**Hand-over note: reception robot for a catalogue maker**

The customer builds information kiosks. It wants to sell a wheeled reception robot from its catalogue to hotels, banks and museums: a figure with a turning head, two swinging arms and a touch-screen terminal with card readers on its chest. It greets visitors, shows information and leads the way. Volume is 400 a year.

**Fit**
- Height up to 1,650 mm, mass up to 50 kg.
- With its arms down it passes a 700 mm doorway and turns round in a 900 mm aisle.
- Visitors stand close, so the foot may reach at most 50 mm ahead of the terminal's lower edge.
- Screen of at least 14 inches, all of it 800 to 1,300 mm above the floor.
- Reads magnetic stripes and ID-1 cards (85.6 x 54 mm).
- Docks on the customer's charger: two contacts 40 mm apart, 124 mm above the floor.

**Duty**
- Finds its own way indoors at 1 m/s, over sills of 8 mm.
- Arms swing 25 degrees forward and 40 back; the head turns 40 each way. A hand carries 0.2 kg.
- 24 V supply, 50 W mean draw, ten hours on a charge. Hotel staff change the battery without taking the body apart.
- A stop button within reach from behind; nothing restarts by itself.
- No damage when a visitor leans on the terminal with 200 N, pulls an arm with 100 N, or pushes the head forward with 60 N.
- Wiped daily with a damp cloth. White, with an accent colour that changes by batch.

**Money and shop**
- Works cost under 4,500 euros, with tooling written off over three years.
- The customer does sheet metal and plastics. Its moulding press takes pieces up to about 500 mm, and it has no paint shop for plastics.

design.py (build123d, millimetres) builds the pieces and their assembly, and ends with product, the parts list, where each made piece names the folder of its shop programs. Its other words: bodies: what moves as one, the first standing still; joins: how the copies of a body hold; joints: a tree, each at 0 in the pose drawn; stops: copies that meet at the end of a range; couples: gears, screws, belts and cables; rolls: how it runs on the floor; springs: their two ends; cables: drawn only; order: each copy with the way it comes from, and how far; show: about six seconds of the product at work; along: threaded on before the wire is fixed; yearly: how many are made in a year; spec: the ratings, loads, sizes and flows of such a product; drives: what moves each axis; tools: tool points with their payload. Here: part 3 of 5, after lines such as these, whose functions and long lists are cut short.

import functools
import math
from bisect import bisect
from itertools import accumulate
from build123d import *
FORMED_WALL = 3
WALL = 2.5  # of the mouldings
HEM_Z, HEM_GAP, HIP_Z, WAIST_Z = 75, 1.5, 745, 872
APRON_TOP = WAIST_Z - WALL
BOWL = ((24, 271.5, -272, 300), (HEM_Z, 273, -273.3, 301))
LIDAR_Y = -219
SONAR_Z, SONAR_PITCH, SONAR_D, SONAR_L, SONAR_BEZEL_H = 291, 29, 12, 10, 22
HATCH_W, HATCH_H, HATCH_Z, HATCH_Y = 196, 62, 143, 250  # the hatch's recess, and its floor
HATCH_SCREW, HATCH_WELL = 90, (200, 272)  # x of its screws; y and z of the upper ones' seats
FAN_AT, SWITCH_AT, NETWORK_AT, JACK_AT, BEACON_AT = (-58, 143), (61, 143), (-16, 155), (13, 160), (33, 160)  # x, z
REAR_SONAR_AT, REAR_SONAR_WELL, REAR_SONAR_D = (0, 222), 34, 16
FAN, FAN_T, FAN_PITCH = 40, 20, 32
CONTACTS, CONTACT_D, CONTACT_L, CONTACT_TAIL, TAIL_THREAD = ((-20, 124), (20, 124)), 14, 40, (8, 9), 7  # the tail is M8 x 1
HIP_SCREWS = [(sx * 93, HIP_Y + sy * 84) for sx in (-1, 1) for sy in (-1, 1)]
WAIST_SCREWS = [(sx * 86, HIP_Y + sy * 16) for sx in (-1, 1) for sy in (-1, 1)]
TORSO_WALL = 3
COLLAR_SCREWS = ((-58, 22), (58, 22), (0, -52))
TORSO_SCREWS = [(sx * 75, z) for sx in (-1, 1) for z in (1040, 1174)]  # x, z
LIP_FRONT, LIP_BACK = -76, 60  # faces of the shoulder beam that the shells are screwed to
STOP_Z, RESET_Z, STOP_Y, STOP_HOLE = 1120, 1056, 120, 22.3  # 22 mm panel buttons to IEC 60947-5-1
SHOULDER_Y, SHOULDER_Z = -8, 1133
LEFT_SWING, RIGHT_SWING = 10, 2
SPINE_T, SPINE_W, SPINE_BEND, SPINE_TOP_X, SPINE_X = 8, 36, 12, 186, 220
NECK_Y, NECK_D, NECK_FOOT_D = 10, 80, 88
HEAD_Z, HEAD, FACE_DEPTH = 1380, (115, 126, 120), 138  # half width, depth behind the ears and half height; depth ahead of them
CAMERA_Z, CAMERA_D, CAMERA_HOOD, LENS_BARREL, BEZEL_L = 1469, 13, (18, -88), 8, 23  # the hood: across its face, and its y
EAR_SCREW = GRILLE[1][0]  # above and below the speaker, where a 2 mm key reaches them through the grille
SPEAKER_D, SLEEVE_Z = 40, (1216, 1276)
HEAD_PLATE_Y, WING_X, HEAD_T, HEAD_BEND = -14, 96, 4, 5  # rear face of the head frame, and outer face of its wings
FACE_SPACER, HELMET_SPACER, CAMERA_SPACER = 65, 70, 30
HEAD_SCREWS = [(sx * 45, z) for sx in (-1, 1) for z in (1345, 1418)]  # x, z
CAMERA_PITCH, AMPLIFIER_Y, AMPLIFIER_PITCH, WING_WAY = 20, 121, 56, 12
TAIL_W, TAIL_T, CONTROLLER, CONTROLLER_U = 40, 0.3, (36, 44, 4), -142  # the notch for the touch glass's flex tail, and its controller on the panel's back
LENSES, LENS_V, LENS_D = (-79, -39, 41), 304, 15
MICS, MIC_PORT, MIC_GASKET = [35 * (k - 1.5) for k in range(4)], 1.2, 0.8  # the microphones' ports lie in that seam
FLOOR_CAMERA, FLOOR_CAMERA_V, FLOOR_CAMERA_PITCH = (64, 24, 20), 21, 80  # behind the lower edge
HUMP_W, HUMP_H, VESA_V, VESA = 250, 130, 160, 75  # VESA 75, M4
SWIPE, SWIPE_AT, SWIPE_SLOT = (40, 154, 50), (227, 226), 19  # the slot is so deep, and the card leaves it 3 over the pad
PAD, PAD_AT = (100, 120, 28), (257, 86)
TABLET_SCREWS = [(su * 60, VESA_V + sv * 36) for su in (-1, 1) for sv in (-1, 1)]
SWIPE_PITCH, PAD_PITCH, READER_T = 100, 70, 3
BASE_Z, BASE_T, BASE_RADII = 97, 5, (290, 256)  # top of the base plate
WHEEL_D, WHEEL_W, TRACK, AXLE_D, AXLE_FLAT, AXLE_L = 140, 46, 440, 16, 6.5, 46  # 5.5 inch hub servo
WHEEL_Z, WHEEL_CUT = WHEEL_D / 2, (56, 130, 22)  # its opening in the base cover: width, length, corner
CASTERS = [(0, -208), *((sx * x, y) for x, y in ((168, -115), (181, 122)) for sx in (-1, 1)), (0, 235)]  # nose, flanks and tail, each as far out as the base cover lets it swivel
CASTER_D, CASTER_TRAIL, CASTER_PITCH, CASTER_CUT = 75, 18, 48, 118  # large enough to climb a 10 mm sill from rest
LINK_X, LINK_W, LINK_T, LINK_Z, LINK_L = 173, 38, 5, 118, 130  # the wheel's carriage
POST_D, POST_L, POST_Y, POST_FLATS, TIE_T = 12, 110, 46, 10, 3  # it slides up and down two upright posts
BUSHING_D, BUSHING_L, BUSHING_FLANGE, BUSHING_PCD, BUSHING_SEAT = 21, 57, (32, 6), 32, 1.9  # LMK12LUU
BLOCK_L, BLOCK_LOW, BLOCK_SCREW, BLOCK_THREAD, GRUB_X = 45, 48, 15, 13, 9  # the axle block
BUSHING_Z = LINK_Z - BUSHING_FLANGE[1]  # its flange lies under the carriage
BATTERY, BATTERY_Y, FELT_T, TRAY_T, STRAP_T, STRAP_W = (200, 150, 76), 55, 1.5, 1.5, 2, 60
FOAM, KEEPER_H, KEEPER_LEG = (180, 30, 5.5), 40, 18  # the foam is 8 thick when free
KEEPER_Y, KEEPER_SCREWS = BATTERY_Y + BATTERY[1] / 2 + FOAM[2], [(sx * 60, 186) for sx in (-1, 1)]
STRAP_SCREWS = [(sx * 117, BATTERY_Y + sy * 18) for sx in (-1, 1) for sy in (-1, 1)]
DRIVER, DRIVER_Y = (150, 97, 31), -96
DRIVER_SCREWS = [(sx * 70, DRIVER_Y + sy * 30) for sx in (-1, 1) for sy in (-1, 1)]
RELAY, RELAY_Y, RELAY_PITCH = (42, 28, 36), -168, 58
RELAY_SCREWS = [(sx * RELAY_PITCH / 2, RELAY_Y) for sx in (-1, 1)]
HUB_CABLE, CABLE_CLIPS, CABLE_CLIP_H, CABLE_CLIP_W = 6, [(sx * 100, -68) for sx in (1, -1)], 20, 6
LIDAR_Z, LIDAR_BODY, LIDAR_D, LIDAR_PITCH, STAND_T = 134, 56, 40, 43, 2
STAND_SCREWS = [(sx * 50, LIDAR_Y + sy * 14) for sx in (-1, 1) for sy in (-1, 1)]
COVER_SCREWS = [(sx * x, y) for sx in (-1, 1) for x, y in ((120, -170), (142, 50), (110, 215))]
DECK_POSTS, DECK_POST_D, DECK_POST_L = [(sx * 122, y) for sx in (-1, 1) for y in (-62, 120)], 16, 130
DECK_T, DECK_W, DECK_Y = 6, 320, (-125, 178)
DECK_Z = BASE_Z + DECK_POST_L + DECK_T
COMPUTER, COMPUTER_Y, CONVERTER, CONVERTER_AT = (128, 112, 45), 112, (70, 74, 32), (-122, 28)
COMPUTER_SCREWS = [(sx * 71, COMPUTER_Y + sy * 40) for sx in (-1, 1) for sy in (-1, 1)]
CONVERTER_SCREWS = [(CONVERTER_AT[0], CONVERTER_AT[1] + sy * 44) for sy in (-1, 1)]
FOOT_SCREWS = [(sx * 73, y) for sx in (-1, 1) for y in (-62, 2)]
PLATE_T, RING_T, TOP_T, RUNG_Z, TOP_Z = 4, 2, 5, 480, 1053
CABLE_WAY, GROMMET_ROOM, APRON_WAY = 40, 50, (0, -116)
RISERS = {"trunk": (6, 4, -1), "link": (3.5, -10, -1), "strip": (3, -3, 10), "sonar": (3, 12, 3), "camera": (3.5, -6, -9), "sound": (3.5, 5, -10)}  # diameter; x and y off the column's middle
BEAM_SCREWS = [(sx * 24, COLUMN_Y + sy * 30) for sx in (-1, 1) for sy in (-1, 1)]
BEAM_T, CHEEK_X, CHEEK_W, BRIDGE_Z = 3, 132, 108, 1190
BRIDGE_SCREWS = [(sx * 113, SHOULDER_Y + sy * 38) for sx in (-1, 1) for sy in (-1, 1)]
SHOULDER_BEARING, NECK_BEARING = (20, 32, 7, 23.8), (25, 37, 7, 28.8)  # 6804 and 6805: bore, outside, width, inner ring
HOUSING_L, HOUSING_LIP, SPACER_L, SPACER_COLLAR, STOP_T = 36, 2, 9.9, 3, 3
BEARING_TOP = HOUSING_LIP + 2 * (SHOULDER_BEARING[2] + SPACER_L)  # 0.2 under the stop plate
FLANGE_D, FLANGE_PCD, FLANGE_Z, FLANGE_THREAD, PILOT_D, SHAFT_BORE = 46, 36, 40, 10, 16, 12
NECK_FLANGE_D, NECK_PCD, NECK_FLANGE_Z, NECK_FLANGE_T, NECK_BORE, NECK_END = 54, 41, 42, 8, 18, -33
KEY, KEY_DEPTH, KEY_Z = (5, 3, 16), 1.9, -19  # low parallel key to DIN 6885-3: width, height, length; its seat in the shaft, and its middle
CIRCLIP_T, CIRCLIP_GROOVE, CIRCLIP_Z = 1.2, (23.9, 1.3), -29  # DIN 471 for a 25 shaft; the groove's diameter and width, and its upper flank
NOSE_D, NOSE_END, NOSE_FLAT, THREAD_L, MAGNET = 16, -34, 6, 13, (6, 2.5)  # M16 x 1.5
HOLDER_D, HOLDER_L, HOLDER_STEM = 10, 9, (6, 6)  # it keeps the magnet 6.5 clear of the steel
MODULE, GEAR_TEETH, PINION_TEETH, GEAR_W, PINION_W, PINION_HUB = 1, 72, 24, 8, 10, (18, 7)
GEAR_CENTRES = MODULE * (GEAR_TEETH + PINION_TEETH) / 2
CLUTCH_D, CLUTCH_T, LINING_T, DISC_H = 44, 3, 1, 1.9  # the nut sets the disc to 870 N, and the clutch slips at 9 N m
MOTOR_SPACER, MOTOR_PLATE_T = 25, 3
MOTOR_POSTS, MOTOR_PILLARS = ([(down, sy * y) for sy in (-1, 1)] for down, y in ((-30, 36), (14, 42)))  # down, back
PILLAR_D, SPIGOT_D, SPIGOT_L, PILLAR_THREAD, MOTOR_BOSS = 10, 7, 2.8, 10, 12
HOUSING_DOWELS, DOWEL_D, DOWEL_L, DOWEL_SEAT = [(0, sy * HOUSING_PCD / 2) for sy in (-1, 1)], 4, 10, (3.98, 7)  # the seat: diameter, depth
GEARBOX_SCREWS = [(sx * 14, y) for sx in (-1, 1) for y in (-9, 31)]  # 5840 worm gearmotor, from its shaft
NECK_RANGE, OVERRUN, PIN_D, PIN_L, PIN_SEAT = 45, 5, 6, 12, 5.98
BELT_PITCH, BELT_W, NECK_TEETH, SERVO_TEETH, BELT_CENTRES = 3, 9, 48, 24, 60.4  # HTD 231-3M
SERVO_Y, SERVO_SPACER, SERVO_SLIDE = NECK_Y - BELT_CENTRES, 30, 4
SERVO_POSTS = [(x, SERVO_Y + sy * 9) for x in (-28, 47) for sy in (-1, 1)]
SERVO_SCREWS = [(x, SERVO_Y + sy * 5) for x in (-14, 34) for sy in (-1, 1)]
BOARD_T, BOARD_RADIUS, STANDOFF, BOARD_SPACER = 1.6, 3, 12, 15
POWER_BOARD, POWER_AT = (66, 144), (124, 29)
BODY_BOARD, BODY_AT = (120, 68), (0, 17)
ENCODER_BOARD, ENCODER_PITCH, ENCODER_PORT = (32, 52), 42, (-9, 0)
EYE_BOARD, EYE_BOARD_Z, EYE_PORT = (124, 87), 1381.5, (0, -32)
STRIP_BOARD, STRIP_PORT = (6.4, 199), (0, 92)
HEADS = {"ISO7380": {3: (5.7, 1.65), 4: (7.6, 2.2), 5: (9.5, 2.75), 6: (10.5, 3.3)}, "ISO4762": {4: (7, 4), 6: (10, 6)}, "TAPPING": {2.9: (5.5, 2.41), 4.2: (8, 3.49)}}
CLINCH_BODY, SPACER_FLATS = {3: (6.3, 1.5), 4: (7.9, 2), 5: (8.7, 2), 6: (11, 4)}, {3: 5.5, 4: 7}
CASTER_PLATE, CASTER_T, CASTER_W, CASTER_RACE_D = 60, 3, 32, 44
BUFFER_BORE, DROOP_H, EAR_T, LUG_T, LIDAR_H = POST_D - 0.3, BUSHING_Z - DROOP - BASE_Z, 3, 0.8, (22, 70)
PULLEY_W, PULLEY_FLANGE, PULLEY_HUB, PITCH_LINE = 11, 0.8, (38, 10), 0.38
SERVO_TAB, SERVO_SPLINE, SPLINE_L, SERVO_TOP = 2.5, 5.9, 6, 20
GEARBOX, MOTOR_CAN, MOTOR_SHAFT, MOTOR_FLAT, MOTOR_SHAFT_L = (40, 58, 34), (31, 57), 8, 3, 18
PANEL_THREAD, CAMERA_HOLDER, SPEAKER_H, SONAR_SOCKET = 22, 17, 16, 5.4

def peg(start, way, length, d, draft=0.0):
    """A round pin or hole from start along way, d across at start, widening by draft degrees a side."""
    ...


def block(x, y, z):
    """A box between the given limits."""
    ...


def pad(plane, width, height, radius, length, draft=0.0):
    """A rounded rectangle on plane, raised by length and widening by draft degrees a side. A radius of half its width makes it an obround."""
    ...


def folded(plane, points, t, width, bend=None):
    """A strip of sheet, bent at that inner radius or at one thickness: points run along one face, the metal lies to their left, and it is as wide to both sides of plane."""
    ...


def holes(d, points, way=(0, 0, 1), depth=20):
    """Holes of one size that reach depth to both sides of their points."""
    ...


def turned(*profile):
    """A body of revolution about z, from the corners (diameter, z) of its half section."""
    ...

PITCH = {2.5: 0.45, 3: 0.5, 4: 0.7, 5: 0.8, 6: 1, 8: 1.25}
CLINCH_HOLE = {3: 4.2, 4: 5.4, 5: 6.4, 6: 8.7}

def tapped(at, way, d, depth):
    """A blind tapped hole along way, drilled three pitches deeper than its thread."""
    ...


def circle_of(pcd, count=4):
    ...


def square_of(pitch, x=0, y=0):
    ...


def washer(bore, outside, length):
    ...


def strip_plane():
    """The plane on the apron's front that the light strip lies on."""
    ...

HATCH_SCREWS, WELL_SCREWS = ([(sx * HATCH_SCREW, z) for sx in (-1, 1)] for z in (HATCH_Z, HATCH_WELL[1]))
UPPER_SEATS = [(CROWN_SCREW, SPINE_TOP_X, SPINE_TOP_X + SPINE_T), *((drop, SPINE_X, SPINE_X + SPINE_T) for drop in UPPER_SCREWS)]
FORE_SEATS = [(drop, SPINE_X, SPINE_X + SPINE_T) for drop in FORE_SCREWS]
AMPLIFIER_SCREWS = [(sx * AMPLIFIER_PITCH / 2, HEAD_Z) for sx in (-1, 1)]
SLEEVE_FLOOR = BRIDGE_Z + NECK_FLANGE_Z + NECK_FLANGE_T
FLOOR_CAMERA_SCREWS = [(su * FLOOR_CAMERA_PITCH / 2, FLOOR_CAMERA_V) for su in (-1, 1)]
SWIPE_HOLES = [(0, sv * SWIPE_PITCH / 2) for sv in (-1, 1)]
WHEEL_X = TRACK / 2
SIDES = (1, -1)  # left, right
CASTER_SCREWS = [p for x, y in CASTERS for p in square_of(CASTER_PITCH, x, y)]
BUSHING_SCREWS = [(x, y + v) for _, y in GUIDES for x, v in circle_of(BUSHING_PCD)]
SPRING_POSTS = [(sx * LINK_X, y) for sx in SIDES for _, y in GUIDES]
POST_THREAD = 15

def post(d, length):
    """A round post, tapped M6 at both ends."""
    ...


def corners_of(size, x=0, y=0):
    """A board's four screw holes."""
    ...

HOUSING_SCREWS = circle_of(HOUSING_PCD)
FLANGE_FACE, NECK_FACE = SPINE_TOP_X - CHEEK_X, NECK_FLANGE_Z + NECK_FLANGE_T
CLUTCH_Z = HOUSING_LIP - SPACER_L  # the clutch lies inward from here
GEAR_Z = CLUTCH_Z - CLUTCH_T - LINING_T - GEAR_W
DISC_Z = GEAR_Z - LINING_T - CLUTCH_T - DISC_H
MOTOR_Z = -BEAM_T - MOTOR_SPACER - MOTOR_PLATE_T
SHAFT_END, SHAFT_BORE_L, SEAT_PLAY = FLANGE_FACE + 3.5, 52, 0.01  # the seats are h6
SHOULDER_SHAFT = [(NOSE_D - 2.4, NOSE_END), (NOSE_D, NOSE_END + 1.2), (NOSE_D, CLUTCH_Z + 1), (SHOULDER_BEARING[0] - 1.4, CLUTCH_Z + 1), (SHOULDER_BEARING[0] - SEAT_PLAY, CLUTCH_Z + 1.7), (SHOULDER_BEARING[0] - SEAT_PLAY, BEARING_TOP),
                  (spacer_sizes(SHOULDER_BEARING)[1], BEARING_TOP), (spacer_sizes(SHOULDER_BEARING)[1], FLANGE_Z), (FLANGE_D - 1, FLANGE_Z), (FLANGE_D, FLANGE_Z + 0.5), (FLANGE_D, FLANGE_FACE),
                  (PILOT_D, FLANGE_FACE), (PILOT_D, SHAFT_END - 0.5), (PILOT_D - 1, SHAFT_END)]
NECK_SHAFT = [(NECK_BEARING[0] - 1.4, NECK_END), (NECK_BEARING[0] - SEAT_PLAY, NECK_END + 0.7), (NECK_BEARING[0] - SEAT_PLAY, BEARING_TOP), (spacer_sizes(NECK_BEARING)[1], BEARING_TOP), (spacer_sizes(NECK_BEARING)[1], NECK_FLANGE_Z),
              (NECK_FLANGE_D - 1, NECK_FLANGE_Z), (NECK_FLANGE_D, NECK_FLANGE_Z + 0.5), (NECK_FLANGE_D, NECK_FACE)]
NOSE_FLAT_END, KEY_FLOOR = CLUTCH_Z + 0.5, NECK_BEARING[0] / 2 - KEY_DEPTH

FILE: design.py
def make_shoulder_shaft():
    """Hollow from the arm's side. Its nose has a flat that keys the clutch plates, the clutch nut's thread, and a socket for the magnet's holder. The stop pin sits between two of the flange's screws."""
    floor = SHAFT_END - SHAFT_BORE_L
    with BuildPart() as part:
        add(turned(*SHOULDER_SHAFT, (SHAFT_BORE, SHAFT_END), (SHAFT_BORE, floor), (0, floor - 0.3 * SHAFT_BORE), (0, NOSE_END)))
        add(peg((0, 0, NOSE_END), (0, 0, 1), HOLDER_STEM[1] + 1, HOLDER_STEM[0]), mode=Mode.SUBTRACT)
        add(block((NOSE_FLAT, 20), (-20, 20), (NOSE_END, NOSE_FLAT_END)), mode=Mode.SUBTRACT)
        for d, depth in ((4 - PITCH[4], 20), (4, FLANGE_THREAD)):
            add(holes(d, [(x, y, FLANGE_FACE) for x, y in circle_of(FLANGE_PCD)], depth=depth), mode=Mode.SUBTRACT)
        add(holes(PIN_SEAT, [(FLANGE_PCD / 2, 0, FLANGE_FACE)]), mode=Mode.SUBTRACT)
    return part.part


HOLDER = [(HOLDER_STEM[0] - 1.05, HOLDER_STEM[1]), (HOLDER_STEM[0] - 0.05, HOLDER_STEM[1] - 0.5), (HOLDER_STEM[0] - 0.05, 0), (HOLDER_D, 0), (HOLDER_D, -HOLDER_L)]


def make_magnet_holder():
    """Brass, so that the field of the diametral magnet reaches the encoder chip. Its shoulder bears on the shaft's nose at z = 0."""
    with BuildPart() as part:
        add(turned((0, HOLDER_STEM[1]), *HOLDER, (0, -HOLDER_L)))
        add(peg((0, 0, -HOLDER_L), (0, 0, 1), MAGNET[1], MAGNET[0] + 0.1), mode=Mode.SUBTRACT)
    return part.part


def key_shape(height):
    """The key's outline, raised from the floor of its seat."""
    return pad(Plane(origin=(KEY_FLOOR, 0, KEY_Z), x_dir=(0, 1, 0), z_dir=(1, 0, 0)), KEY[0], KEY[2], KEY[0] / 2, height)


def make_neck_shaft():
    """Hollow for the head's cables. A key drives it, and a circlip under the pulley keeps the head on when the robot is lifted by it."""
    d, width = CIRCLIP_GROOVE
    with BuildPart() as part:
        add(turned(*NECK_SHAFT, (NECK_BORE + 1.4, NECK_FACE), (NECK_BORE, NECK_FACE - 0.7), (NECK_BORE, NECK_END + 0.7), (NECK_BORE + 1.4, NECK_END)))
        add([key_shape(KEY[1]), turned((d, CIRCLIP_Z), (d + 4, CIRCLIP_Z), (d + 4, CIRCLIP_Z - width), (d, CIRCLIP_Z - width))], mode=Mode.SUBTRACT)
        add(holes(4, [(x, y, NECK_FACE) for x, y in circle_of(NECK_PCD)]) + holes(PIN_SEAT, [(NECK_PCD / 2, 0, NECK_FACE)]), mode=Mode.SUBTRACT)
    return part.part


def make_clutch_plate():
    with BuildPart() as part:
        with BuildSketch():
            Circle(CLUTCH_D / 2)
            Circle(NOSE_D / 2 + 0.12, mode=Mode.SUBTRACT)
            with Locations((NOSE_FLAT + 0.12, 0)):
                Rectangle(4, 14, align=(Align.MIN, Align.CENTER))  # keys it on the flat
        extrude(amount=CLUTCH_T)
    return part.part


BACKLASH = 0.08


def spur_outline(teeth):
    """Involute teeth of 20 degrees, with a tooth on the x axis."""
    pitch = MODULE * teeth / 2
    base, root, tip = pitch * math.cos(math.radians(20)), pitch - 1.25 * MODULE, pitch + MODULE

    def involute(r):
        angle = math.acos(min(base / r, 1))
        return math.tan(angle) - angle

    def flank(k, side, r):
        angle = 2 * math.pi * k / teeth + side * ((math.pi * MODULE / 2 - BACKLASH) / (2 * pitch) + involute(pitch) - involute(r))
        return r * math.cos(angle), r * math.sin(angle)

    edges, foot = [], max(base, root)
    for k in range(teeth):
        edges += [Edge.make_three_point_arc(*(flank(k, side, r) for r in (foot, pitch, tip))) for side in (-1, 1)]
        edges += [Edge.make_line(flank(k, -1, tip), flank(k, 1, tip)), Edge.make_line(flank(k, 1, root), flank(k + 1, -1, root))]
        edges += [Edge.make_line(flank(k, side, root), flank(k, side, foot)) for side in (-1, 1) if foot > root]
    return Face(Wire(edges))


GEAR_BORE, PINION_FLAT = NOSE_D + 0.05, MOTOR_FLAT + 0.02


def make_shoulder_gear():
    """It turns freely on the shaft's nose, and drives it through the two linings."""
    with BuildPart() as part:
        with BuildSketch():
            add(spur_outline(GEAR_TEETH))
        extrude(amount=GEAR_W)
        add(turned((0, 0), (GEAR_BORE + 1, 0), (GEAR_BORE, 0.5), (GEAR_BORE, GEAR_W - 0.5), (GEAR_BORE + 1, GEAR_W), (0, GEAR_W)), mode=Mode.SUBTRACT)
    return part.part


def make_pinion():
    """Its bore is a D, like the motor's shaft; an M4 set screw on the flat keeps it in place."""
    d, length = PINION_HUB
    with BuildPart() as part:
        with BuildSketch():
            add(spur_outline(PINION_TEETH))
        extrude(amount=PINION_W)
        add(peg((0, 0, 0), (0, 0, -1), length, d))
        with BuildSketch():
            Circle(MOTOR_SHAFT / 2)
            split(bisect_by=Plane.YZ.offset(PINION_FLAT), keep=Keep.BOTTOM)
        extrude(amount=PINION_W, both=True, mode=Mode.SUBTRACT)
        add(peg((2, 0, -length / 2), (1, 0, 0), d, 4), mode=Mode.SUBTRACT)
    return part.part


PILLAR_END = [(SPIGOT_D - 0.62, -SPIGOT_L), (SPIGOT_D - 0.02, 0.3 - SPIGOT_L), (SPIGOT_D - 0.02, 0), (PILLAR_D, 0)]


def make_motor_pillar():
    """Its spigots enter reamed holes in the cheek and in the motor plate."""
    ends = (-SPIGOT_L, MOTOR_SPACER + SPIGOT_L)
    with BuildPart() as part:
        add(turned((0, ends[0]), *PILLAR_END, *((d, MOTOR_SPACER - z) for d, z in PILLAR_END[::-1]), (0, ends[1])))
        add([tapped((0, 0, z), (0, 0, way), 5, PILLAR_THREAD) for z, way in zip(ends, SIDES)], mode=Mode.SUBTRACT)
    return part.part


def make_motor_plate():
    """x points down, y to the back. The holes for the pillars, the motor's boss and the encoder come from one jig, so that the gears' centres and the chip's place need no setting."""
    with BuildPart() as part:
        with BuildSketch():
            with Locations((16, 0)):
                RectangleRounded(108, 104, 8)
            sizes = {4.5: MOTOR_POSTS + [(GEAR_CENTRES + x, y) for x, y in GEARBOX_SCREWS], 30: [(0, 0)], SPIGOT_D: MOTOR_PILLARS, MOTOR_BOSS: [(GEAR_CENTRES, 0)], 3: ENCODER_HOLES}
            for d, points in sizes.items():
                with Locations(*points):
                    Circle(d / 2, mode=Mode.SUBTRACT)
        extrude(amount=MOTOR_PLATE_T)
    return part.part


def make_servo_plate():
    """It slides under its four spacers to tension the belt; their screws go in from below, clear of the collar."""
    with BuildPart() as part:
        with BuildSketch():
            with Locations((9.5, SERVO_Y)):
                RectangleRounded(88, 34, 5)
            with Locations((10, SERVO_Y)):
                RectangleRounded(40.6, 20.6, 0.5, mode=Mode.SUBTRACT)
            with Locations(*SERVO_POSTS):
                SlotCenterToCenter(SERVO_SLIDE, 3.4, rotation=90, mode=Mode.SUBTRACT)
            with Locations(*SERVO_SCREWS):
                Circle(3 / 2, mode=Mode.SUBTRACT)
        extrude(amount=MOTOR_PLATE_T)
    return part.part


# ======================================================================= Bare boards


def board(size, screws, d):
    with BuildPart() as part:
        with BuildSketch():
            RectangleRounded(*size, BOARD_RADIUS)
            with Locations(*screws):
                Circle(d / 2, mode=Mode.SUBTRACT)
        extrude(amount=BOARD_T)
    return part.part


ENCODER_HOLES = [(0, sy * ENCODER_PITCH / 2) for sy in (-1, 1)]
EYE_HOLES = [(x, z - EYE_BOARD_Z) for x, z in HEAD_SCREWS]


def make_power_board():
    return board(POWER_BOARD, corners_of(POWER_BOARD), 3.2)


def make_body_board():
    return board(BODY_BOARD, corners_of(BODY_BOARD), 3.2)


def make_encoder_board():
    return board(ENCODER_BOARD, ENCODER_HOLES, 3.2)


def make_eye_board():
    return board(EYE_BOARD, EYE_HOLES, 4.3)


def make_strip_board():
    return slab(*STRIP_BOARD, BOARD_RADIUS, BOARD_T)


# ======================================================================= Bought parts, drawn by their outsides


def hexagon(flats, z, length):
    with BuildPart() as part:
        with BuildSketch(Plane.XY.offset(z)):
            RegularPolygon(flats / 2, 6, major_radius=False)
        extrude(amount=length)
    return part.part


def make_screw(standard):
    """It bears on z = 0, and its shank points down."""
    kind, size = standard.split()
    d, length = (float(v) for v in size.lstrip("M").split("x"))
    across, high = HEADS[kind][d] if kind in HEADS else (d, 0)
    tip = (0.2 * d, 0.8 * d) if kind == "TAPPING" else (0.78 * d, 0.12 * d)
    with BuildPart() as part:
        add(turned((0, -length), (tip[0], -length), (d, tip[1] - length), (d, 0), (0, 0)))
        if high:
            Cylinder(across / 2, high, align=(Align.CENTER, Align.CENTER, Align.MIN))
            fillet(part.faces().sort_by(Axis.Z)[-1].edges(), high * (0.1 if kind == "ISO4762" else 0.85))
        add(hexagon(d * (0.75 if kind == "ISO4762" else 0.55), high, -0.6 * (high or d / 2)), mode=Mode.SUBTRACT)
    return part.part

def make_nut(d, flats, high):
    with BuildPart() as part:
        add(hexagon(flats, 0, high))
        add(turned((d, 0), (flats, 0), (flats * 1.2, flats * 0.06), (flats * 1.2, high - flats * 0.06), (flats, high), (d, high)), mode=Mode.INTERSECT)
    return part.part


def revolved(*profile):
    with BuildPart() as part:
        add(turned(*profile))
    return part.part


def make_clinch_nut(d):
    across, high = CLINCH_BODY[d]
    return revolved((d, -0.9), (CLINCH_HOLE[d], -0.9), (CLINCH_HOLE[d], 0), (across, 0), (across, high), (d, high))


def make_insert():
    return revolved((4, -6), (5, -6), (5, 0), (4, 0))


def make_dowel(d, length):
    return revolved((0, 0), (0.8 * d, 0), (d, 0.1 * d), (d, length - 0.1 * d), (0.8 * d, length), (0, length))


def make_neck_key():
    with BuildPart() as part:
        add(key_shape(KEY[1]))
    return part.part


def make_neck_circlip():
    """Its lugs point toward -x."""
    radius = CIRCLIP_GROOVE[0] / 2
    lugs = [(-radius - 2.2, sy * 3.4) for sy in SIDES]
    with BuildPart() as part:
        with BuildSketch():
            with Locations((0.7, 0)):
                Circle(radius + 2.3)
            with Locations(*lugs):
                Circle(2.3)
                Circle(1, mode=Mode.SUBTRACT)
            Circle(radius, mode=Mode.SUBTRACT)
            Rectangle(2 * radius, 2.6, align=(Align.MAX, Align.CENTER), mode=Mode.SUBTRACT)
        extrude(amount=CIRCLIP_T)
    return part.part


def make_magnet():
    return revolved((0, 0), (MAGNET[0], 0), MAGNET, (0, MAGNET[1]))


def spacer_threads(d, length, stud):
    """Tapped at the top; at the foot tapped too, or with a stud of that length."""
    depth = 9
    return [thread(d, (0, 0, length), (0, 0, length - depth)), thread(d, (0, 0, 0), (0, 0, -stud or depth), male=stud > 0)]


def thread(d, start, end, male=False, pitch=None):
    return {"male": male, "d": d, "pitch": pitch or PITCH[d], "from": list(start), "to": list(end)}


def bores(threads):
    return [peg(t["from"], Vector(t["to"]) - Vector(t["from"]), math.dist(t["from"], t["to"]), t["d"]) for t in threads if not t["male"]]


def make_hex_spacer(d, length, stud):
    with BuildPart() as part:
        add(hexagon(SPACER_FLATS[d], 0, length))
        if stud:
            add(peg((0, 0, 0), (0, 0, -1), stud, d))
        add(bores(spacer_threads(d, length, stud)), mode=Mode.SUBTRACT)
    return part.part


POST_THREADS = [thread(6, (0, 0, 0), (0, 0, POST_THREAD)), thread(6, (0, 0, POST_L), (0, 0, POST_L - POST_THREAD))]


def make_spring_post():
    """A ground guide shaft, g6. A spanner holds it by the flats under its head while its foot is screwed down."""
    with BuildPart() as part:
        add(post(POST_D - 0.02, POST_L))
        with Locations(*((sx * (POST_FLATS + POST_D) / 2, 0, POST_L - 9) for sx in SIDES)):
            Box(POST_D, POST_D, 8, mode=Mode.SUBTRACT)
    return part.part


def make_ball_bushing():
    """Its square flange lies from z = 0 up, and its ground body pilots in an H7 bore."""
    side, t = BUSHING_FLANGE
    with BuildPart() as part:
        add(pad(Plane.XY, side, side, 4, t))
        add(turned((0, 0), (BUSHING_D - 0.02, 0), (BUSHING_D - 0.02, BUSHING_L - 0.3), (BUSHING_D - 0.6, BUSHING_L), (0, BUSHING_L)))
        add(turned((0, 0), (POST_D, 0), (POST_D, BUSHING_L - 0.5), (POST_D + 1, BUSHING_L), (0, BUSHING_L)), mode=Mode.SUBTRACT)
        add(holes(4.5, circle_of(BUSHING_PCD)) + [peg((x, y, 0), (0, 0, 1), t - BUSHING_SEAT, 7.5) for x, y in circle_of(BUSHING_PCD)], mode=Mode.SUBTRACT)
    return part.part


def make_grommet(hole, grip, lip=2, flange=2):
    """For a hole of that size in a plate from z = 0 to grip."""
    return revolved((hole - 5, -flange), (hole + 4, -flange), (hole + 4, 0), (hole, 0), (hole, grip), (hole + 2 * lip, grip), (hole + 2 * lip, grip + flange), (hole - 5, grip + flange))


def make_cable_entry():
    """It grips each cable that climbs the column, so that none hangs on its plug."""
    with BuildPart() as part:
        add(make_grommet(CABLE_WAY, BEAM_T))
        add(peg((0, 0, -2), (0, 0, 1), BEAM_T + 4, CABLE_WAY - 4))
        add([hole for d, x, y in RISERS.values() for hole in holes(d, [(x, y, 0)])], mode=Mode.SUBTRACT)
    return part.part


def make_cable_clip():
    """Its barbed stem is pushed into the base plate, and its ring holds a hub motor's cable short of the plug."""
    with BuildPart() as part:
        add(turned((0, -BASE_T - 2), (5, -BASE_T - 2), (6.8, -BASE_T), (6.8, 0), (13, 0), (13, 1.5), (5, 1.5), (5, CABLE_CLIP_H), (0, CABLE_CLIP_H)))
        add(holes(HUB_CABLE + 4, [(0, 0, CABLE_CLIP_H)], (0, 1, 0), CABLE_CLIP_W / 2))
        add(holes(HUB_CABLE, [(0, 0, CABLE_CLIP_H)], (0, 1, 0)), mode=Mode.SUBTRACT)
    return part.part


def make_bearing_ring(bearing, outer):
    bore, outside, width, inner = bearing
    return washer(inner + 0.5, outside, width) if outer else washer(bore, inner, width)


def make_disc_spring():
    """DIN 2093 B 31.5, pressed to its working height."""
    return revolved((16.3, 0), (31.5, DISC_H - 1.25), (31.5, DISC_H), (16.3, 1.25))


def make_hub_stator():
    """z runs outward from the middle of the tyre; the axle's flat faces x."""
    end = -WHEEL_W / 2 - AXLE_L
    with BuildPart() as part:
        add(turned((7, end), (AXLE_D - 1.5, end), (AXLE_D - 0.03, end + 0.7), (AXLE_D - 0.03, -14), (92, -14), (92, 14), (0, 14), (0, end + 6), (7, end + 6)))
        add(block((AXLE_FLAT, 10), (-10, 10), (end, -WHEEL_W / 2 - 3)), mode=Mode.SUBTRACT)
    return part.part


def make_hub_wheel():
    half = WHEEL_W / 2
    with BuildPart() as part:
        Cylinder(WHEEL_D / 2, WHEEL_W)
        fillet(part.edges().filter_by(GeomType.CIRCLE), 12)
        add([turned((40, s * half), (106, s * half), (102, s * (half - 3)), (46, s * (half - 3))) for s in SIDES], mode=Mode.SUBTRACT)
        add(turned((0, -half), (AXLE_D + 0.05, -half), (AXLE_D + 0.05, -14.1), (93, -14.1), (93, 14.1), (0, 14.1)), mode=Mode.SUBTRACT)
    return part.part


CASTER_TOP = BASE_Z - BASE_T
CASTER_RACE, CASTER_AXLE = CASTER_TOP - 9, CASTER_D / 2


def make_caster_plate():
    with BuildPart() as part:
        add(pad(Plane.XY.offset(CASTER_TOP - CASTER_T), CASTER_PLATE, CASTER_PLATE, 5, CASTER_T))
        add(turned((0, CASTER_TOP - 1), (CASTER_RACE_D, CASTER_TOP - 1), (CASTER_RACE_D, CASTER_RACE), (8, CASTER_RACE), (8, CASTER_RACE - 3.1), (14, CASTER_RACE - 3.1), (14, CASTER_RACE - 5), (0, CASTER_RACE - 5)))
        add(holes(5.5, [(x, y, CASTER_TOP) for x, y in square_of(CASTER_PITCH)]), mode=Mode.SUBTRACT)
    return part.part


def make_caster_fork():
    """Its wheel trails toward y."""
    gap, crown = CASTER_W + 0.4, CASTER_RACE_D / 2
    with BuildPart() as part:
        with BuildSketch(Plane.YZ) as cheek:
            Polygon((-crown, CASTER_RACE - 0.05), (-crown, CASTER_RACE - 12), (CASTER_TRAIL - 6, CASTER_AXLE - 10), (CASTER_TRAIL + 11, CASTER_AXLE - 8), (crown, CASTER_RACE - 0.05), align=None)
            fillet(cheek.vertices().sort_by(Axis.Y)[:2], 7)
        extrude(amount=gap / 2 + 2, both=True)
        add([block((-gap / 2, gap / 2), (-30, 40), (0, CASTER_RACE - 3)), *holes(8.1, [(0, 0, CASTER_RACE)])], mode=Mode.SUBTRACT)
        add(peg((-gap / 2 - 3, CASTER_TRAIL, CASTER_AXLE), (1, 0, 0), gap + 6, 8))
    return part.part


def make_caster_wheel():
    with BuildPart() as part:
        Cylinder(CASTER_D / 2, CASTER_W)
        fillet(part.edges().filter_by(GeomType.CIRCLE), 5)
        Cylinder(8.1 / 2, CASTER_W, mode=Mode.SUBTRACT)
    return part.part


def make_battery():
    with BuildPart() as part:
        add(pad(Plane.XY, *BATTERY[:2], 6, BATTERY[2]))
        fillet(part.faces().sort_by(Axis.Z)[-1].edges() + part.faces().sort_by(Axis.Z)[0].edges(), 4)
    return part.part


def make_battery_pad():
    with BuildPart() as part:
        add(pad(Plane.XY, *FOAM[:2], 3, FOAM[2]))
    return part.part


def make_strap_lining():
    side, top = BATTERY[0] / 2, BATTERY[2]
    with BuildPart() as part:
        add(folded(Plane.XZ, [(-side, 8), (-side, top), (side, top), (side, 8)], FELT_T, STRAP_W, STRAP_T - FELT_T))
    return part.part


def finned_box(size, ears, screws, fins):
    """A case with cooling fins on its lid, on a base plate whose ears take the screws."""
    width, depth, high = size
    with BuildPart() as part:
        add([pad(Plane.XY, width, depth, 4, high), pad(Plane.XY, *ears, 4, EAR_T)])
        with Locations((0, 0, high)):
            with GridLocations(8, 0, fins, 1):
                Box(4, depth + 2, 10, mode=Mode.SUBTRACT)
        add(holes(4.5, screws), mode=Mode.SUBTRACT)
    return part.part


def make_wheel_driver():
    return finned_box((DRIVER[0] - 22, *DRIVER[1:]), DRIVER[:2], [(x, y - DRIVER_Y) for x, y in DRIVER_SCREWS], 6)


def make_brake_relay():
    with BuildPart() as part:
        add([pad(Plane.XY, *RELAY[:2], 2, RELAY[2]), pad(Plane.XY, RELAY_PITCH + 12, 16, 4, EAR_T)])
        add(holes(4.5, [(x, 0) for x, _ in RELAY_SCREWS]), mode=Mode.SUBTRACT)
    return part.part


def make_computer():
    return finned_box(COMPUTER, (COMPUTER[0] + 26, 96), [(x, y - COMPUTER_Y) for x, y in COMPUTER_SCREWS], 14)


def make_converter():
    return finned_box(CONVERTER, (30, CONVERTER[1] + 26), [(0, y - CONVERTER_AT[1]) for _, y in CONVERTER_SCREWS], 7)


LIDAR_THREADS = [thread(3, (x, y, 0), (x, y, 6)) for x, y in square_of(LIDAR_PITCH)]


def make_lidar():
    foot, high = LIDAR_H
    with BuildPart() as part:
        add([pad(Plane.XY, LIDAR_BODY, LIDAR_BODY, 8, foot), peg((0, 0, 0), (0, 0, 1), high, LIDAR_D)])
        fillet(part.faces().sort_by(Axis.Z)[-1].edges(), 2)
        add(bores(LIDAR_THREADS), mode=Mode.SUBTRACT)
    return part.part


def make_sonar():
    """Two closed transducers on their board; their faces lie on z = 0."""
    back = -SONAR_L - BOARD_T
    with BuildPart() as part:
        add([peg((sx * SONAR_PITCH / 2, 0, 0), (0, 0, -1), SONAR_L, SONAR_D) for sx in SIDES])
        add([pad(Plane.XY.offset(back), 43, 15, 7, BOARD_T), pad(Plane.XY.offset(back - SONAR_SOCKET), 12, 5, 0.5, SONAR_SOCKET)])
    return part.part


def panel_barrel(length):
    """The threaded barrel and the contact block of a 22 mm panel fitting."""
    return [(PANEL_THREAD, 0), (PANEL_THREAD, -12), (19, -12), (19, -length), (0, -length)]


def make_main_switch():
    return revolved((0, 3), (16, 3), (17, 2), (23, 2), (25, 0), *panel_barrel(32))


def make_reset_button():
    return revolved((0, 4), (18, 4), (19, 3), (25, 3), (26, 0), *panel_barrel(30))


def make_rear_sonar():
    return revolved((0, 3), (REAR_SONAR_D, 3), (REAR_SONAR_D, 2), (25, 2), (26, 0), *panel_barrel(24))


def make_network_socket():
    with BuildPart() as part:
        add(turned((0, 3), (24, 3), (26, 0), *panel_barrel(28)))
        add([block((-6, 6), (-3.5, 3.5), (-12, 4)), block((-2, 2), (-6.2, 0), (-12, 4))], mode=Mode.SUBTRACT)  # RJ45
    return part.part


def make_stop_button():
    with BuildPart() as part:
        add(turned((0, 25), (40, 25), (40, 15), (18, 13), (18, 7), (28, 7), (29, 0), *panel_barrel(38)))
        fillet(part.faces().sort_by(Axis.Z)[-1].edges(), 7)
    return part.part


def make_jack():
    return revolved((0, 1), (2.1, 1), (2.1, -8), (5.8, -8), (5.8, 2), (10, 2), (10, 0), (8, 0), (8, -8), (6.5, -8), (6.5, -13), (0, -13))


def make_beacon_eye():
    return revolved((0, 4), (4, 4), (7, 2), (10, 2), (10, 0), (8, 0), (8, -14), (0, -14))


def make_fan():
    with BuildPart() as part:
        with BuildSketch():
            RectangleRounded(FAN, FAN, 3)
            Circle(FAN / 2 - 1.5, mode=Mode.SUBTRACT)
            Circle(9)
            with PolarLocations(13.5, 7):
                Rectangle(11, 1.5)
            with Locations(*square_of(FAN_PITCH)):
                Circle(3.4 / 2, mode=Mode.SUBTRACT)
        extrude(amount=FAN_T)
    return part.part


def make_lug():
    with BuildPart() as part:
        with BuildSketch():
            Circle(4.2)
            Rectangle(13, 4.5, align=(Align.MIN, Align.CENTER))
            Circle(4.3 / 2, mode=Mode.SUBTRACT)
        extrude(amount=LUG_T)
        add(block((7, 13), (-2.25, 2.25), (0, 4)))
    return part.part


GEARBOX_THREADS = [thread(4, (x, y, 0), (x, y, -8)) for x, y in GEARBOX_SCREWS]
GEARBOX_NOSE = 16


def make_gearmotor():
    """Its mounting face lies on z = 0, and its motor points toward y."""
    width, length, high = GEARBOX
    with BuildPart() as part:
        add([pad(Plane(origin=(0, length / 2 - GEARBOX_NOSE, -high)), width, length, 4, high), peg((0, 0, 0), (0, 0, 1), 1.5, MOTOR_BOSS - 0.02)])
        add(peg((0, length - GEARBOX_NOSE, -high / 2), (0, 1, 0), MOTOR_CAN[1], MOTOR_CAN[0]))
        add([*bores(GEARBOX_THREADS), peg((0, 0, -12), (0, 0, 1), 14, MOTOR_SHAFT + 0.05)], mode=Mode.SUBTRACT)
    return part.part


def make_gearmotor_shaft():
    with BuildPart() as part:
        add(peg((0, 0, -12), (0, 0, 1), 12 + MOTOR_SHAFT_L, MOTOR_SHAFT - 0.02))
        add(block((MOTOR_FLAT, 5), (-5, 5), (3, MOTOR_SHAFT_L)), mode=Mode.SUBTRACT)
    return part.part


def make_servo():
    """Its lugs bear on z = 0."""
    with BuildPart() as part:
        add([pad(Plane(origin=(10, 0, -25)), 40, 20, 1.5, 37), pad(Plane(origin=(10, 0, 0)), 55, 18, 1.5, SERVO_TAB), peg((0, 0, 12), (0, 0, 1), 1.5, 12)])
        add([*holes(3.4, [(x, y - SERVO_Y) for x, y in SERVO_SCREWS], depth=3), peg((0, 0, 6), (0, 0, 1), 8, SERVO_SPLINE + 0.05)], mode=Mode.SUBTRACT)
    return part.part


def make_servo_output():
    return revolved((0, 6), (SERVO_SPLINE, 6), (SERVO_SPLINE, SERVO_TOP), (3, SERVO_TOP), (3, SERVO_TOP - 6), (0, SERVO_TOP - 6))


def pulley_d(teeth):
    return teeth * BELT_PITCH / math.pi - 2 * PITCH_LINE


def pulley_rim(teeth):
    """A flanged HTD rim from z = 0 up."""
    with BuildPart() as part:
        with BuildSketch():
            Circle(pulley_d(teeth) / 2)
            with PolarLocations(pulley_d(teeth) / 2 - 0.3, teeth):
                Circle(0.9, mode=Mode.SUBTRACT)
        extrude(amount=PULLEY_W)
        add([peg((0, 0, z), (0, 0, 1), PULLEY_FLANGE, round(pulley_d(teeth)) + 4) for z in (0, PULLEY_W - PULLEY_FLANGE)])
    return part.part


PULLEY_THREAD = thread(4, (PULLEY_HUB[0] / 2, 0, -PULLEY_HUB[1] / 2), (KEY_FLOOR + KEY[1], 0, -PULLEY_HUB[1] / 2))


def make_neck_pulley():
    with BuildPart() as part:
        add([pulley_rim(NECK_TEETH), peg((0, 0, 0), (0, 0, -1), PULLEY_HUB[1], PULLEY_HUB[0])])
        add([*holes(NECK_BEARING[0] + 0.02, [(0, 0, 0)]), *bores([PULLEY_THREAD])], mode=Mode.SUBTRACT)
        add(block((0, KEY_FLOOR + KEY[1] + 0.1), (-KEY[0] / 2 - 0.01, KEY[0] / 2 + 0.01), (-PULLEY_HUB[1], PULLEY_W)), mode=Mode.SUBTRACT)
    return part.part


def make_servo_pulley():
    with BuildPart() as part:
        add(pulley_rim(SERVO_TEETH))
        add(turned((0, 0), (SERVO_SPLINE, 0), (SERVO_SPLINE, SPLINE_L), (3.2, SPLINE_L), (3.2, SPLINE_L + 2), (8, SPLINE_L + 2), (8, PULLEY_W), (0, PULLEY_W)), mode=Mode.SUBTRACT)
    return part.part


def make_neck_belt():
    with BuildPart() as part:
        with BuildSketch():
            for grow, mode in ((1.3, Mode.ADD), (0, Mode.SUBTRACT)):
                big, small = (pulley_d(teeth) / 2 + grow for teeth in (NECK_TEETH, SERVO_TEETH))
                sine = (big - small) / BELT_CENTRES
                ends = [[(s * r * math.sqrt(1 - sine**2), y - r * sine) for s in SIDES] for r, y in ((big, 0), (small, -BELT_CENTRES))]
                with BuildLine():
                    ThreePointArc(ends[0][0], (0, big), ends[0][1])
                    ThreePointArc(ends[1][0], (0, -BELT_CENTRES - small), ends[1][1])
                    for a, b in zip(*ends):
                        Line(a, b)
                make_face(mode=mode)
        extrude(amount=BELT_W)
    return part.part


def make_speaker():
    return revolved((0, -5), (12, -6), (SPEAKER_D - 5, 0), (SPEAKER_D, 0), (SPEAKER_D, -3), (22, -9), (22, -SPEAKER_H), (0, -SPEAKER_H))


def make_camera():
    with BuildPart() as part:
        add([pad(Plane.XY, CAMERA_PITCH + 8, 14, 2, BOARD_T), pad(Plane.XY, 12, 12, 2, CAMERA_HOLDER), peg((0, 0, 0), (0, 0, 1), CAMERA_HOLDER + BEZEL_L - 3, LENS_BARREL - 0.1), block((-4, 4), (-2, 2), (-4, 0))])
        add(holes(3.2, [(sx * CAMERA_PITCH / 2, 0) for sx in SIDES]), mode=Mode.SUBTRACT)
    return part.part


def make_amplifier():
    """Its chips face z, and its sockets lie behind."""
    with BuildPart() as part:
        add(pad(Plane.XY.offset(-BOARD_T), AMPLIFIER_PITCH + 9, 28, 2, BOARD_T))
        add([*(pad(Plane(origin=(x, 0, 0)), 10, 8, 0.5, 1.5) for x in (-10, 10)), *(pad(Plane(origin=(x, 0, -7)), 9, 5, 0.5, 6) for x in (-16, 0, 16))])
        add(holes(3.2, [(x, 0) for x, _ in AMPLIFIER_SCREWS]), mode=Mode.SUBTRACT)
    return part.part


def make_mic_array():
    """Its adhesive gasket bears on z = 0, and seals each microphone to its port."""
    t = MIC_GASKET + BOARD_T
    with BuildPart() as part:
        add(pad(Plane(origin=(0, 1.8, -t)), 2 * MICS[-1] + 14, 9.4, 1, t))
        add([pad(Plane(origin=(u, 0, -t - 1)), 4, 3, 0.3, 1) for u in MICS])
        add([peg((u, 0, 0), (0, 0, -1), t, MIC_PORT) for u in MICS], mode=Mode.SUBTRACT)
    return part.part


def make_floor_camera():
    """Its ears bear on z = 0, and it looks toward -y: down at the floor, from the robot's nose to 0.8 m ahead of it."""
    width, length, high = FLOOR_CAMERA
    with BuildPart() as part:
        add([pad(Plane.XY.offset(-high), width, length, 3, high), pad(Plane.XY.offset(-EAR_T), FLOOR_CAMERA_PITCH + 12, 14, 4, EAR_T)])
        add([peg((su * 12, -length / 2, -high / 2 - 2), (0, 1, 0), 1, 10) for su in SIDES] + holes(4.5, [(u, 0) for u, _ in FLOOR_CAMERA_SCREWS]), mode=Mode.SUBTRACT)
    return part.part


def slab(width, height, radius, t):
    with BuildPart() as part:
        add(pad(Plane.XY, width, height, radius, t))
    return part.part


def make_android_board():
    with BuildPart() as part:
        add([pad(Plane.XY, 130, 82, 3, BOARD_T), block((-18, 18), (-18, 18), (0, 9)), block((-12, 12), (-12, 12), (-5, 0)), block((52, 65), (-16, 16), (0, 7)), block((-65, -52), (-12, 4), (0, 7)), block((-30, 30), (33, 40), (0, 5))])
        add(holes(3.2, [(u, v - VESA_V) for u, v in TABLET_SCREWS]), mode=Mode.SUBTRACT)
    return part.part


def make_touch_controller():
    """Its adhesive pad bears on z = 0. The flex tail's socket faces -x, the USB plug's x."""
    width, length, high = CONTROLLER
    with BuildPart() as part:
        add(pad(Plane.XY.offset(-BOARD_T), width, length, 2, BOARD_T))
        add([block((-width / 2, 5 - width / 2), (-17, 17), (1 - high, 0)), block((-5, 5), (-5, 5), (1.5 - high, 0)), block((width / 2 - 6, width / 2), (-5, 5), (-high, 0))])
    return part.part


def make_lens_bar():
    """Its board bears on z = 0."""
    with BuildPart() as part:
        add(pad(Plane(origin=((LENSES[0] + LENSES[-1]) / 2, 0, -BOARD_T)), LENSES[-1] - LENSES[0] + 22, 17, 2, BOARD_T))
        add([Pos(u, 0) * turned((0, 0), (LENS_D - 0.2, 0), (LENS_D - 0.2, 2.6), (9, 2.6), (5, 1), (0, 1.4)) for u in LENSES])
    return part.part


SWIPE_THREADS, PAD_THREADS = ([thread(3, (u, v, 0), (u, v, 6)) for u, v in points] for points in (SWIPE_HOLES, square_of(PAD_PITCH)))


def make_swipe_reader():
    width, length, high = SWIPE
    with BuildPart() as part:
        Box(width, length, high, align=(Align.CENTER, Align.CENTER, Align.MIN))
        fillet(part.edges().filter_by(Axis.X).group_by(Axis.Z)[-1], 16)
        fillet([e for face in part.faces().filter_by(Axis.X) for e in face.edges() if e.center().Z > 1], 3)
        add([block((3, 5), (-length, length), (high - SWIPE_SLOT, high + 1)), *bores(SWIPE_THREADS)], mode=Mode.SUBTRACT)  # for ID-1 cards to ISO 7810
    return part.part


def make_card_pad():
    width, length, high = PAD
    with BuildPart() as part:
        add(pad(Plane.XY, width, length, 8, high))
        fillet(part.faces().sort_by(Axis.Z)[-1].edges(), 2.5)
        add([pad(Plane.XY.offset(high - 0.5), width - 10, length - 14, 4, 1), *bores(PAD_THREADS)], mode=Mode.SUBTRACT)
    return part.part


# ======================================================================= Where the pieces lie

UP, DOWN, FRONT, BACK, LEFT, RIGHT = (0, 0, 1), (0, 0, -1), (0, -1, 0), (0, 1, 0), (1, 0, 0), (-1, 0, 0)


def at(point, way=UP, x=None):
    """A place whose z points along way."""
    return Location(Plane(origin=point, x_dir=x, z_dir=way))


def level(points, z, way=UP):
    return [at((x, y, z), way) for x, y in points]


def upright(points, y, way):
    return [at((x, y, z), way, LEFT) for x, z in points]


def within(frames, *places):
    """The same places in each of several frames: the left one's copies come first."""
    return [frame * place for frame in frames for place in places]


def along(*heights):
    return [Pos(0, 0, z) for z in heights]


LINKS = [Pos(sx * LINK_X, 0, 0) for sx in SIDES]
HUBS = [at((sx * WHEEL_X, 0, WHEEL_Z), (sx, 0, 0), DOWN) for sx in SIDES]
CASTER_FRAMES = [Location((x, y, 0), (0, 0, 180 * (k == 0))) for k, (x, y) in enumerate(CASTERS)]
SHOULDERS = [at((sx * CHEEK_X, SHOULDER_Y, SHOULDER_Z), (sx, 0, 0), DOWN) for sx in SIDES]
SHAFTS = [SHOULDERS[0] * Rot(0, 0, -LEFT_SWING), SHOULDERS[1] * Rot(0, 0, RIGHT_SWING)]
ARMS = [Pos(0, SHOULDER_Y, SHOULDER_Z) * Rot(-swing, 0, 0) * Rot(0, 0, turn) for swing, turn in ((LEFT_SWING, 0), (RIGHT_SWING, 180))]
GEARMOTORS = [frame * Location((GEAR_CENTRES, 0, MOTOR_Z), (0, 0, turn)) for frame, turn in zip(SHOULDERS, (0, 180))]
PINIONS = within(SHOULDERS, Location((GEAR_CENTRES, 0, MOTOR_Z), (0, 0, 180 / PINION_TEETH)))
PINION_Z = GEAR_Z - MOTOR_Z
NECK = [Pos(0, NECK_Y, BRIDGE_Z)]
SERVO_Z = BRIDGE_Z - BEAM_T - SERVO_SPACER
PULLEY_Z = CLUTCH_Z - PULLEY_W
EARS = [Location((0, NECK_Y, HEAD_Z), (0, turn, 0)) for turn in (0, 180)]
STRIP = [Location(strip_plane())]
FRAME_FRONT, HATCH_BACK = HEAD_PLATE_Y - HEAD_T, HATCH_Y - WALL
CAMERA_AT = FRAME_FRONT - CAMERA_SPACER
CAMERA_SCREWS = [(sx * CAMERA_PITCH / 2, CAMERA_Z) for sx in SIDES]
POWER_HOLES, BODY_HOLES = corners_of(POWER_BOARD, *POWER_AT), corners_of(BODY_BOARD, *BODY_AT)
UNDER_BASE, UNDER_DECK, UNDER_BRIDGE = BASE_Z - BASE_T, DECK_Z - DECK_T, BRIDGE_Z - BEAM_T
POWER_Z, BODY_Z, ENCODER_Z = UNDER_DECK + STANDOFF, TOP_Z + STANDOFF, MOTOR_Z - BOARD_SPACER - BOARD_T
HIP_PLATE_Z, WAIST_PLATE_Z = HIP_Z - FORMED_WALL - RING_T, APRON_TOP - FORMED_WALL - RING_T
WEB_Z, TRAY_Z = LINK_Z + LINK_T, BASE_Z + TRAY_T
CAP_Z, SPRING_Z = BASE_Z + POST_L, BUSHING_Z + BUSHING_L
LUG_Y = HATCH_Y - CONTACT_TAIL[1]
EAR_SEATS = [(WING_X, 0, sz * EAR_SCREW) for sz in SIDES]
SPACER_PLACES = [Pos(0, 0, HOUSING_LIP + SHOULDER_BEARING[2]), at((0, 0, BEARING_TOP - SHOULDER_BEARING[2]), DOWN), at((0, 0, HOUSING_LIP), DOWN)]  # their collars face away from the bearings


def handed(z, t):
    """A flat piece on both shoulders: the right one is turned over."""
    return [SHOULDERS[0] * Pos(0, 0, z), SHOULDERS[1] * Location((0, 0, z + t), (180, 0, 0))]


# What each set of small parts does: the part, and where its copies lie. Set screws, clutch nuts and all screws of chassis and joints take medium threadlocker
FIXINGS = {
    "casters": ("ISO7380 M5x8", level(CASTER_SCREWS, CASTER_TOP - CASTER_T, DOWN)),
    "bushings": ("ISO4762 M4x6", within(LINKS, *level(BUSHING_SCREWS, LINK_Z - BUSHING_SEAT, DOWN))),
    "axle blocks": ("ISO4762 M6x16", within(LINKS, *level([(0, sy * BLOCK_SCREW) for sy in SIDES], WEB_Z))),
    "axles": ("ISO4026 M6x10", within(LINKS, *level([(sx * GRUB_X, 0) for sx in SIDES], WHEEL_Z - AXLE_FLAT - 10, DOWN))),
    "spring post feet": ("ISO4762 M6x16", level(SPRING_POSTS, UNDER_BASE, DOWN)),
    "deck post feet": ("ISO4762 M6x16", level(DECK_POSTS, UNDER_BASE, DOWN)),
    "post ties": ("ISO4762 M6x16", level(SPRING_POSTS, CAP_Z + TIE_T)),
    "strap": ("ISO7380 M5x10", level(STRAP_SCREWS, TRAY_Z + STRAP_T)),
    "driver": ("ISO7380 M4x8", level(DRIVER_SCREWS + RELAY_SCREWS, BASE_Z + EAR_T)),
    "lidar": ("ISO7380 M3x6", level(square_of(LIDAR_PITCH, 0, LIDAR_Y), LIDAR_Z - STAND_T, DOWN)),
    "stand": ("ISO7380 M5x8", level(STAND_SCREWS, BASE_Z + STAND_T)),
    "keeper": ("ISO7380 M5x8", level(KEEPER_SCREWS, BASE_Z + STRAP_T)),
    "keeper nuts": ("CLINCH M4", upright(HATCH_SCREWS, HATCH_BACK - STRAP_T, FRONT) + upright(WELL_SCREWS, HATCH_WELL[0] - STRAP_T, FRONT)),
    "cover spacers": ("Spacer M4x65 stud", level(COVER_SCREWS, UNDER_BASE, DOWN)),
    "cover": ("ISO7380 M4x8", level(COVER_SCREWS, BOWL[0][0], DOWN)),
    "column nuts": ("CLINCH M6", level(FOOT_SCREWS, UNDER_DECK, DOWN)),
    "power standoffs": ("STANDOFF M3x12", level(POWER_HOLES, UNDER_DECK)),
    "deck": ("ISO4762 M6x16", level(DECK_POSTS, DECK_Z)),
    "deck units": ("ISO7380 M4x10", level(COMPUTER_SCREWS + CONVERTER_SCREWS, DECK_Z + EAR_T)),
    "power board": ("ISO7380 M3x6", level(POWER_HOLES, POWER_Z + BOARD_T)),
    "column": ("ISO4762 M6x16", level(FOOT_SCREWS, DECK_Z + PLATE_T)),
    "hip nuts": ("CLINCH M5", level(HIP_SCREWS, HIP_PLATE_Z, DOWN)),
    "waist nuts": ("CLINCH M4", level(WAIST_SCREWS, WAIST_PLATE_Z, DOWN)),
    "skirt": ("ISO7380 M5x8", level(HIP_SCREWS, HIP_Z)),
    "waist": ("ISO7380 M4x12", level(WAIST_SCREWS, WAIST_Z + WALL)),
    "hatch": ("ISO7380 M4x8", upright(HATCH_SCREWS, HATCH_Y, BACK) + upright(WELL_SCREWS, HATCH_WELL[0] + WALL, BACK)),
    "fan": ("TAPPING 4.2x13", upright(square_of(FAN_PITCH, *FAN_AT), HATCH_Y, BACK)),
    "contacts": ("ISO7380 M4x8", upright(CONTACTS, LUG_Y - LUG_T, FRONT)),
    "small panel nuts": ("ISO4035 M8x1", upright([JACK_AT, BEACON_AT, *CONTACTS], HATCH_BACK, FRONT)),
    "panel nuts": ("Panel nut M22x1", upright([SWITCH_AT, NETWORK_AT, REAR_SONAR_AT], HATCH_BACK, FRONT)),
    "button nuts": ("Panel nut M22x1", upright([(0, STOP_Z), (0, RESET_Z)], STOP_Y - TORSO_WALL, FRONT)),
    "beam tab nuts": ("CLINCH M4", upright(TORSO_SCREWS[::2], LIP_FRONT + BEAM_T, BACK) + upright(TORSO_SCREWS[::2], LIP_BACK - BEAM_T, FRONT)),
    "bridge tab nuts": ("CLINCH M4", upright(TORSO_SCREWS[1::2], LIP_FRONT + BEAM_T, BACK) + upright(TORSO_SCREWS[1::2], LIP_BACK - BEAM_T, FRONT)),
    "flange nuts": ("CLINCH M4", level(BRIDGE_SCREWS, UNDER_BRIDGE - BEAM_T, DOWN)),
    "body standoffs": ("STANDOFF M3x12", level(BODY_HOLES, TOP_Z)),
    "beam": ("ISO7380 M5x8", level(BEAM_SCREWS, TOP_Z + BEAM_T)),
    "body board": ("ISO7380 M3x6", level(BODY_HOLES, BODY_Z + BOARD_T)),
    "shoulder housings": ("ISO4762 M4x10", within(SHOULDERS, *level(HOUSING_SCREWS, -BEAM_T, DOWN))),
    "housing dowels": ("ISO2338 4x10", within(SHOULDERS, *level(HOUSING_DOWELS, DOWEL_SEAT[1], DOWN))),

    "pillar feet": ("ISO7380 M5x8", within(SHOULDERS, *level(MOTOR_PILLARS, 0))),
    "pillar heads": ("ISO7380 M5x8", within(SHOULDERS, *level(MOTOR_PILLARS, MOTOR_Z, DOWN))),
    "motor spacers": ("Spacer M4x25", within(SHOULDERS, *level(MOTOR_POSTS, -BEAM_T, DOWN))),
    "motor spacer feet": ("ISO7380 M4x8", within(SHOULDERS, *level(MOTOR_POSTS, 0))),
    "shoulder rings": ("ISO7380 M4x12", within(SHOULDERS, *level(HOUSING_SCREWS, HOUSING_L + STOP_T + WALL))),
    "motor plates": ("ISO7380 M4x8", within(SHOULDERS, *level(MOTOR_POSTS, MOTOR_Z, DOWN))),
    "gearmotors": ("ISO7380 M4x10", within(GEARMOTORS, *level(GEARBOX_SCREWS, MOTOR_PLATE_T))),
    "pinions": ("ISO4026 M4x6", within(PINIONS, at((9, 0, PINION_Z - PINION_HUB[1] / 2), LEFT))),
    "encoder spacers": ("Nylon spacer", within(SHOULDERS, *level(ENCODER_HOLES, MOTOR_Z, DOWN))),
    "encoders": ("ISO7380 M3x20", within(SHOULDERS, *level(ENCODER_HOLES, ENCODER_Z, DOWN))),
    "shoulder pins": ("ISO2338 6x12", within(SHAFTS, Pos(FLANGE_PCD / 2, 0, HOUSING_L + 0.5))),
    "clutch nuts": ("ISO4035 M16x1.5", within(SHAFTS, at((0, 0, DISC_Z), DOWN))),
    "spines": ("ISO4762 M4x16", within(SHAFTS, *level(circle_of(FLANGE_PCD), FLANGE_FACE + SPINE_T))),
    "upper arm inserts": ("INSERT M4x6", within(ARMS, *(at((x, 0, -drop), RIGHT) for drop, _, x in UPPER_SEATS))),
    "forearm inserts": ("INSERT M4x6", within(ARMS, *(at((x, 0, -drop), RIGHT) for drop, _, x in FORE_SEATS))),
    "upper arms": ("ISO7380 M4x16", within(ARMS, *(at((x - WALL, 0, -drop), RIGHT) for drop, x, _ in UPPER_SEATS))),
    "forearms": ("ISO7380 M4x16", within(ARMS, *(at((x - WALL, 0, -drop), RIGHT) for drop, x, _ in FORE_SEATS))),
    "bridge": ("ISO7380 M4x10", level(BRIDGE_SCREWS, BRIDGE_Z)),
    "neck housing": ("ISO4762 M4x10", within(NECK, *level(HOUSING_SCREWS, -BEAM_T, DOWN))),
    "neck stop": ("ISO7380 M4x10", within(NECK, *level(HOUSING_SCREWS, HOUSING_L + STOP_T))),
    "neck pin": ("ISO2338 6x12", within(NECK, Pos(NECK_PCD / 2, 0, HOUSING_L + 0.5))),
    "neck pulley": ("ISO4026 M4x6", within(NECK, at((KEY_FLOOR + KEY[1] + 6, 0, PULLEY_Z - PULLEY_HUB[1] / 2), LEFT))),
    "servo spacers": ("Spacer M3x30", level(SERVO_POSTS, SERVO_Z)),
    "servo spacer heads": ("ISO7380 M3x8", level(SERVO_POSTS, BRIDGE_Z)),
    "servo plate": ("ISO7380 M3x8", level(SERVO_POSTS, SERVO_Z - MOTOR_PLATE_T, DOWN)),
    "servo": ("ISO7380 M3x6", level(SERVO_SCREWS, SERVO_Z + SERVO_TAB)),
    "servo pulley": ("ISO7380 M3x6", level([(0, SERVO_Y)], SERVO_Z + SERVO_TOP + 2)),
    "collar inserts": ("INSERT M4x6", level(COLLAR_SCREWS, BRIDGE_Z, DOWN)),
    "collar": ("ISO7380 M4x8", level(COLLAR_SCREWS, UNDER_BRIDGE, DOWN)),
    "chest": ("ISO7380 M4x8", upright(TORSO_SCREWS, LIP_FRONT - WALL, FRONT)),
    "back": ("ISO7380 M4x8", upright(TORSO_SCREWS, LIP_BACK + WALL, BACK)),
    "head frame": ("ISO7380 M4x12", level([(x, NECK_Y + y) for x, y in circle_of(NECK_PCD)], SLEEVE_FLOOR + WALL + HEAD_T)),
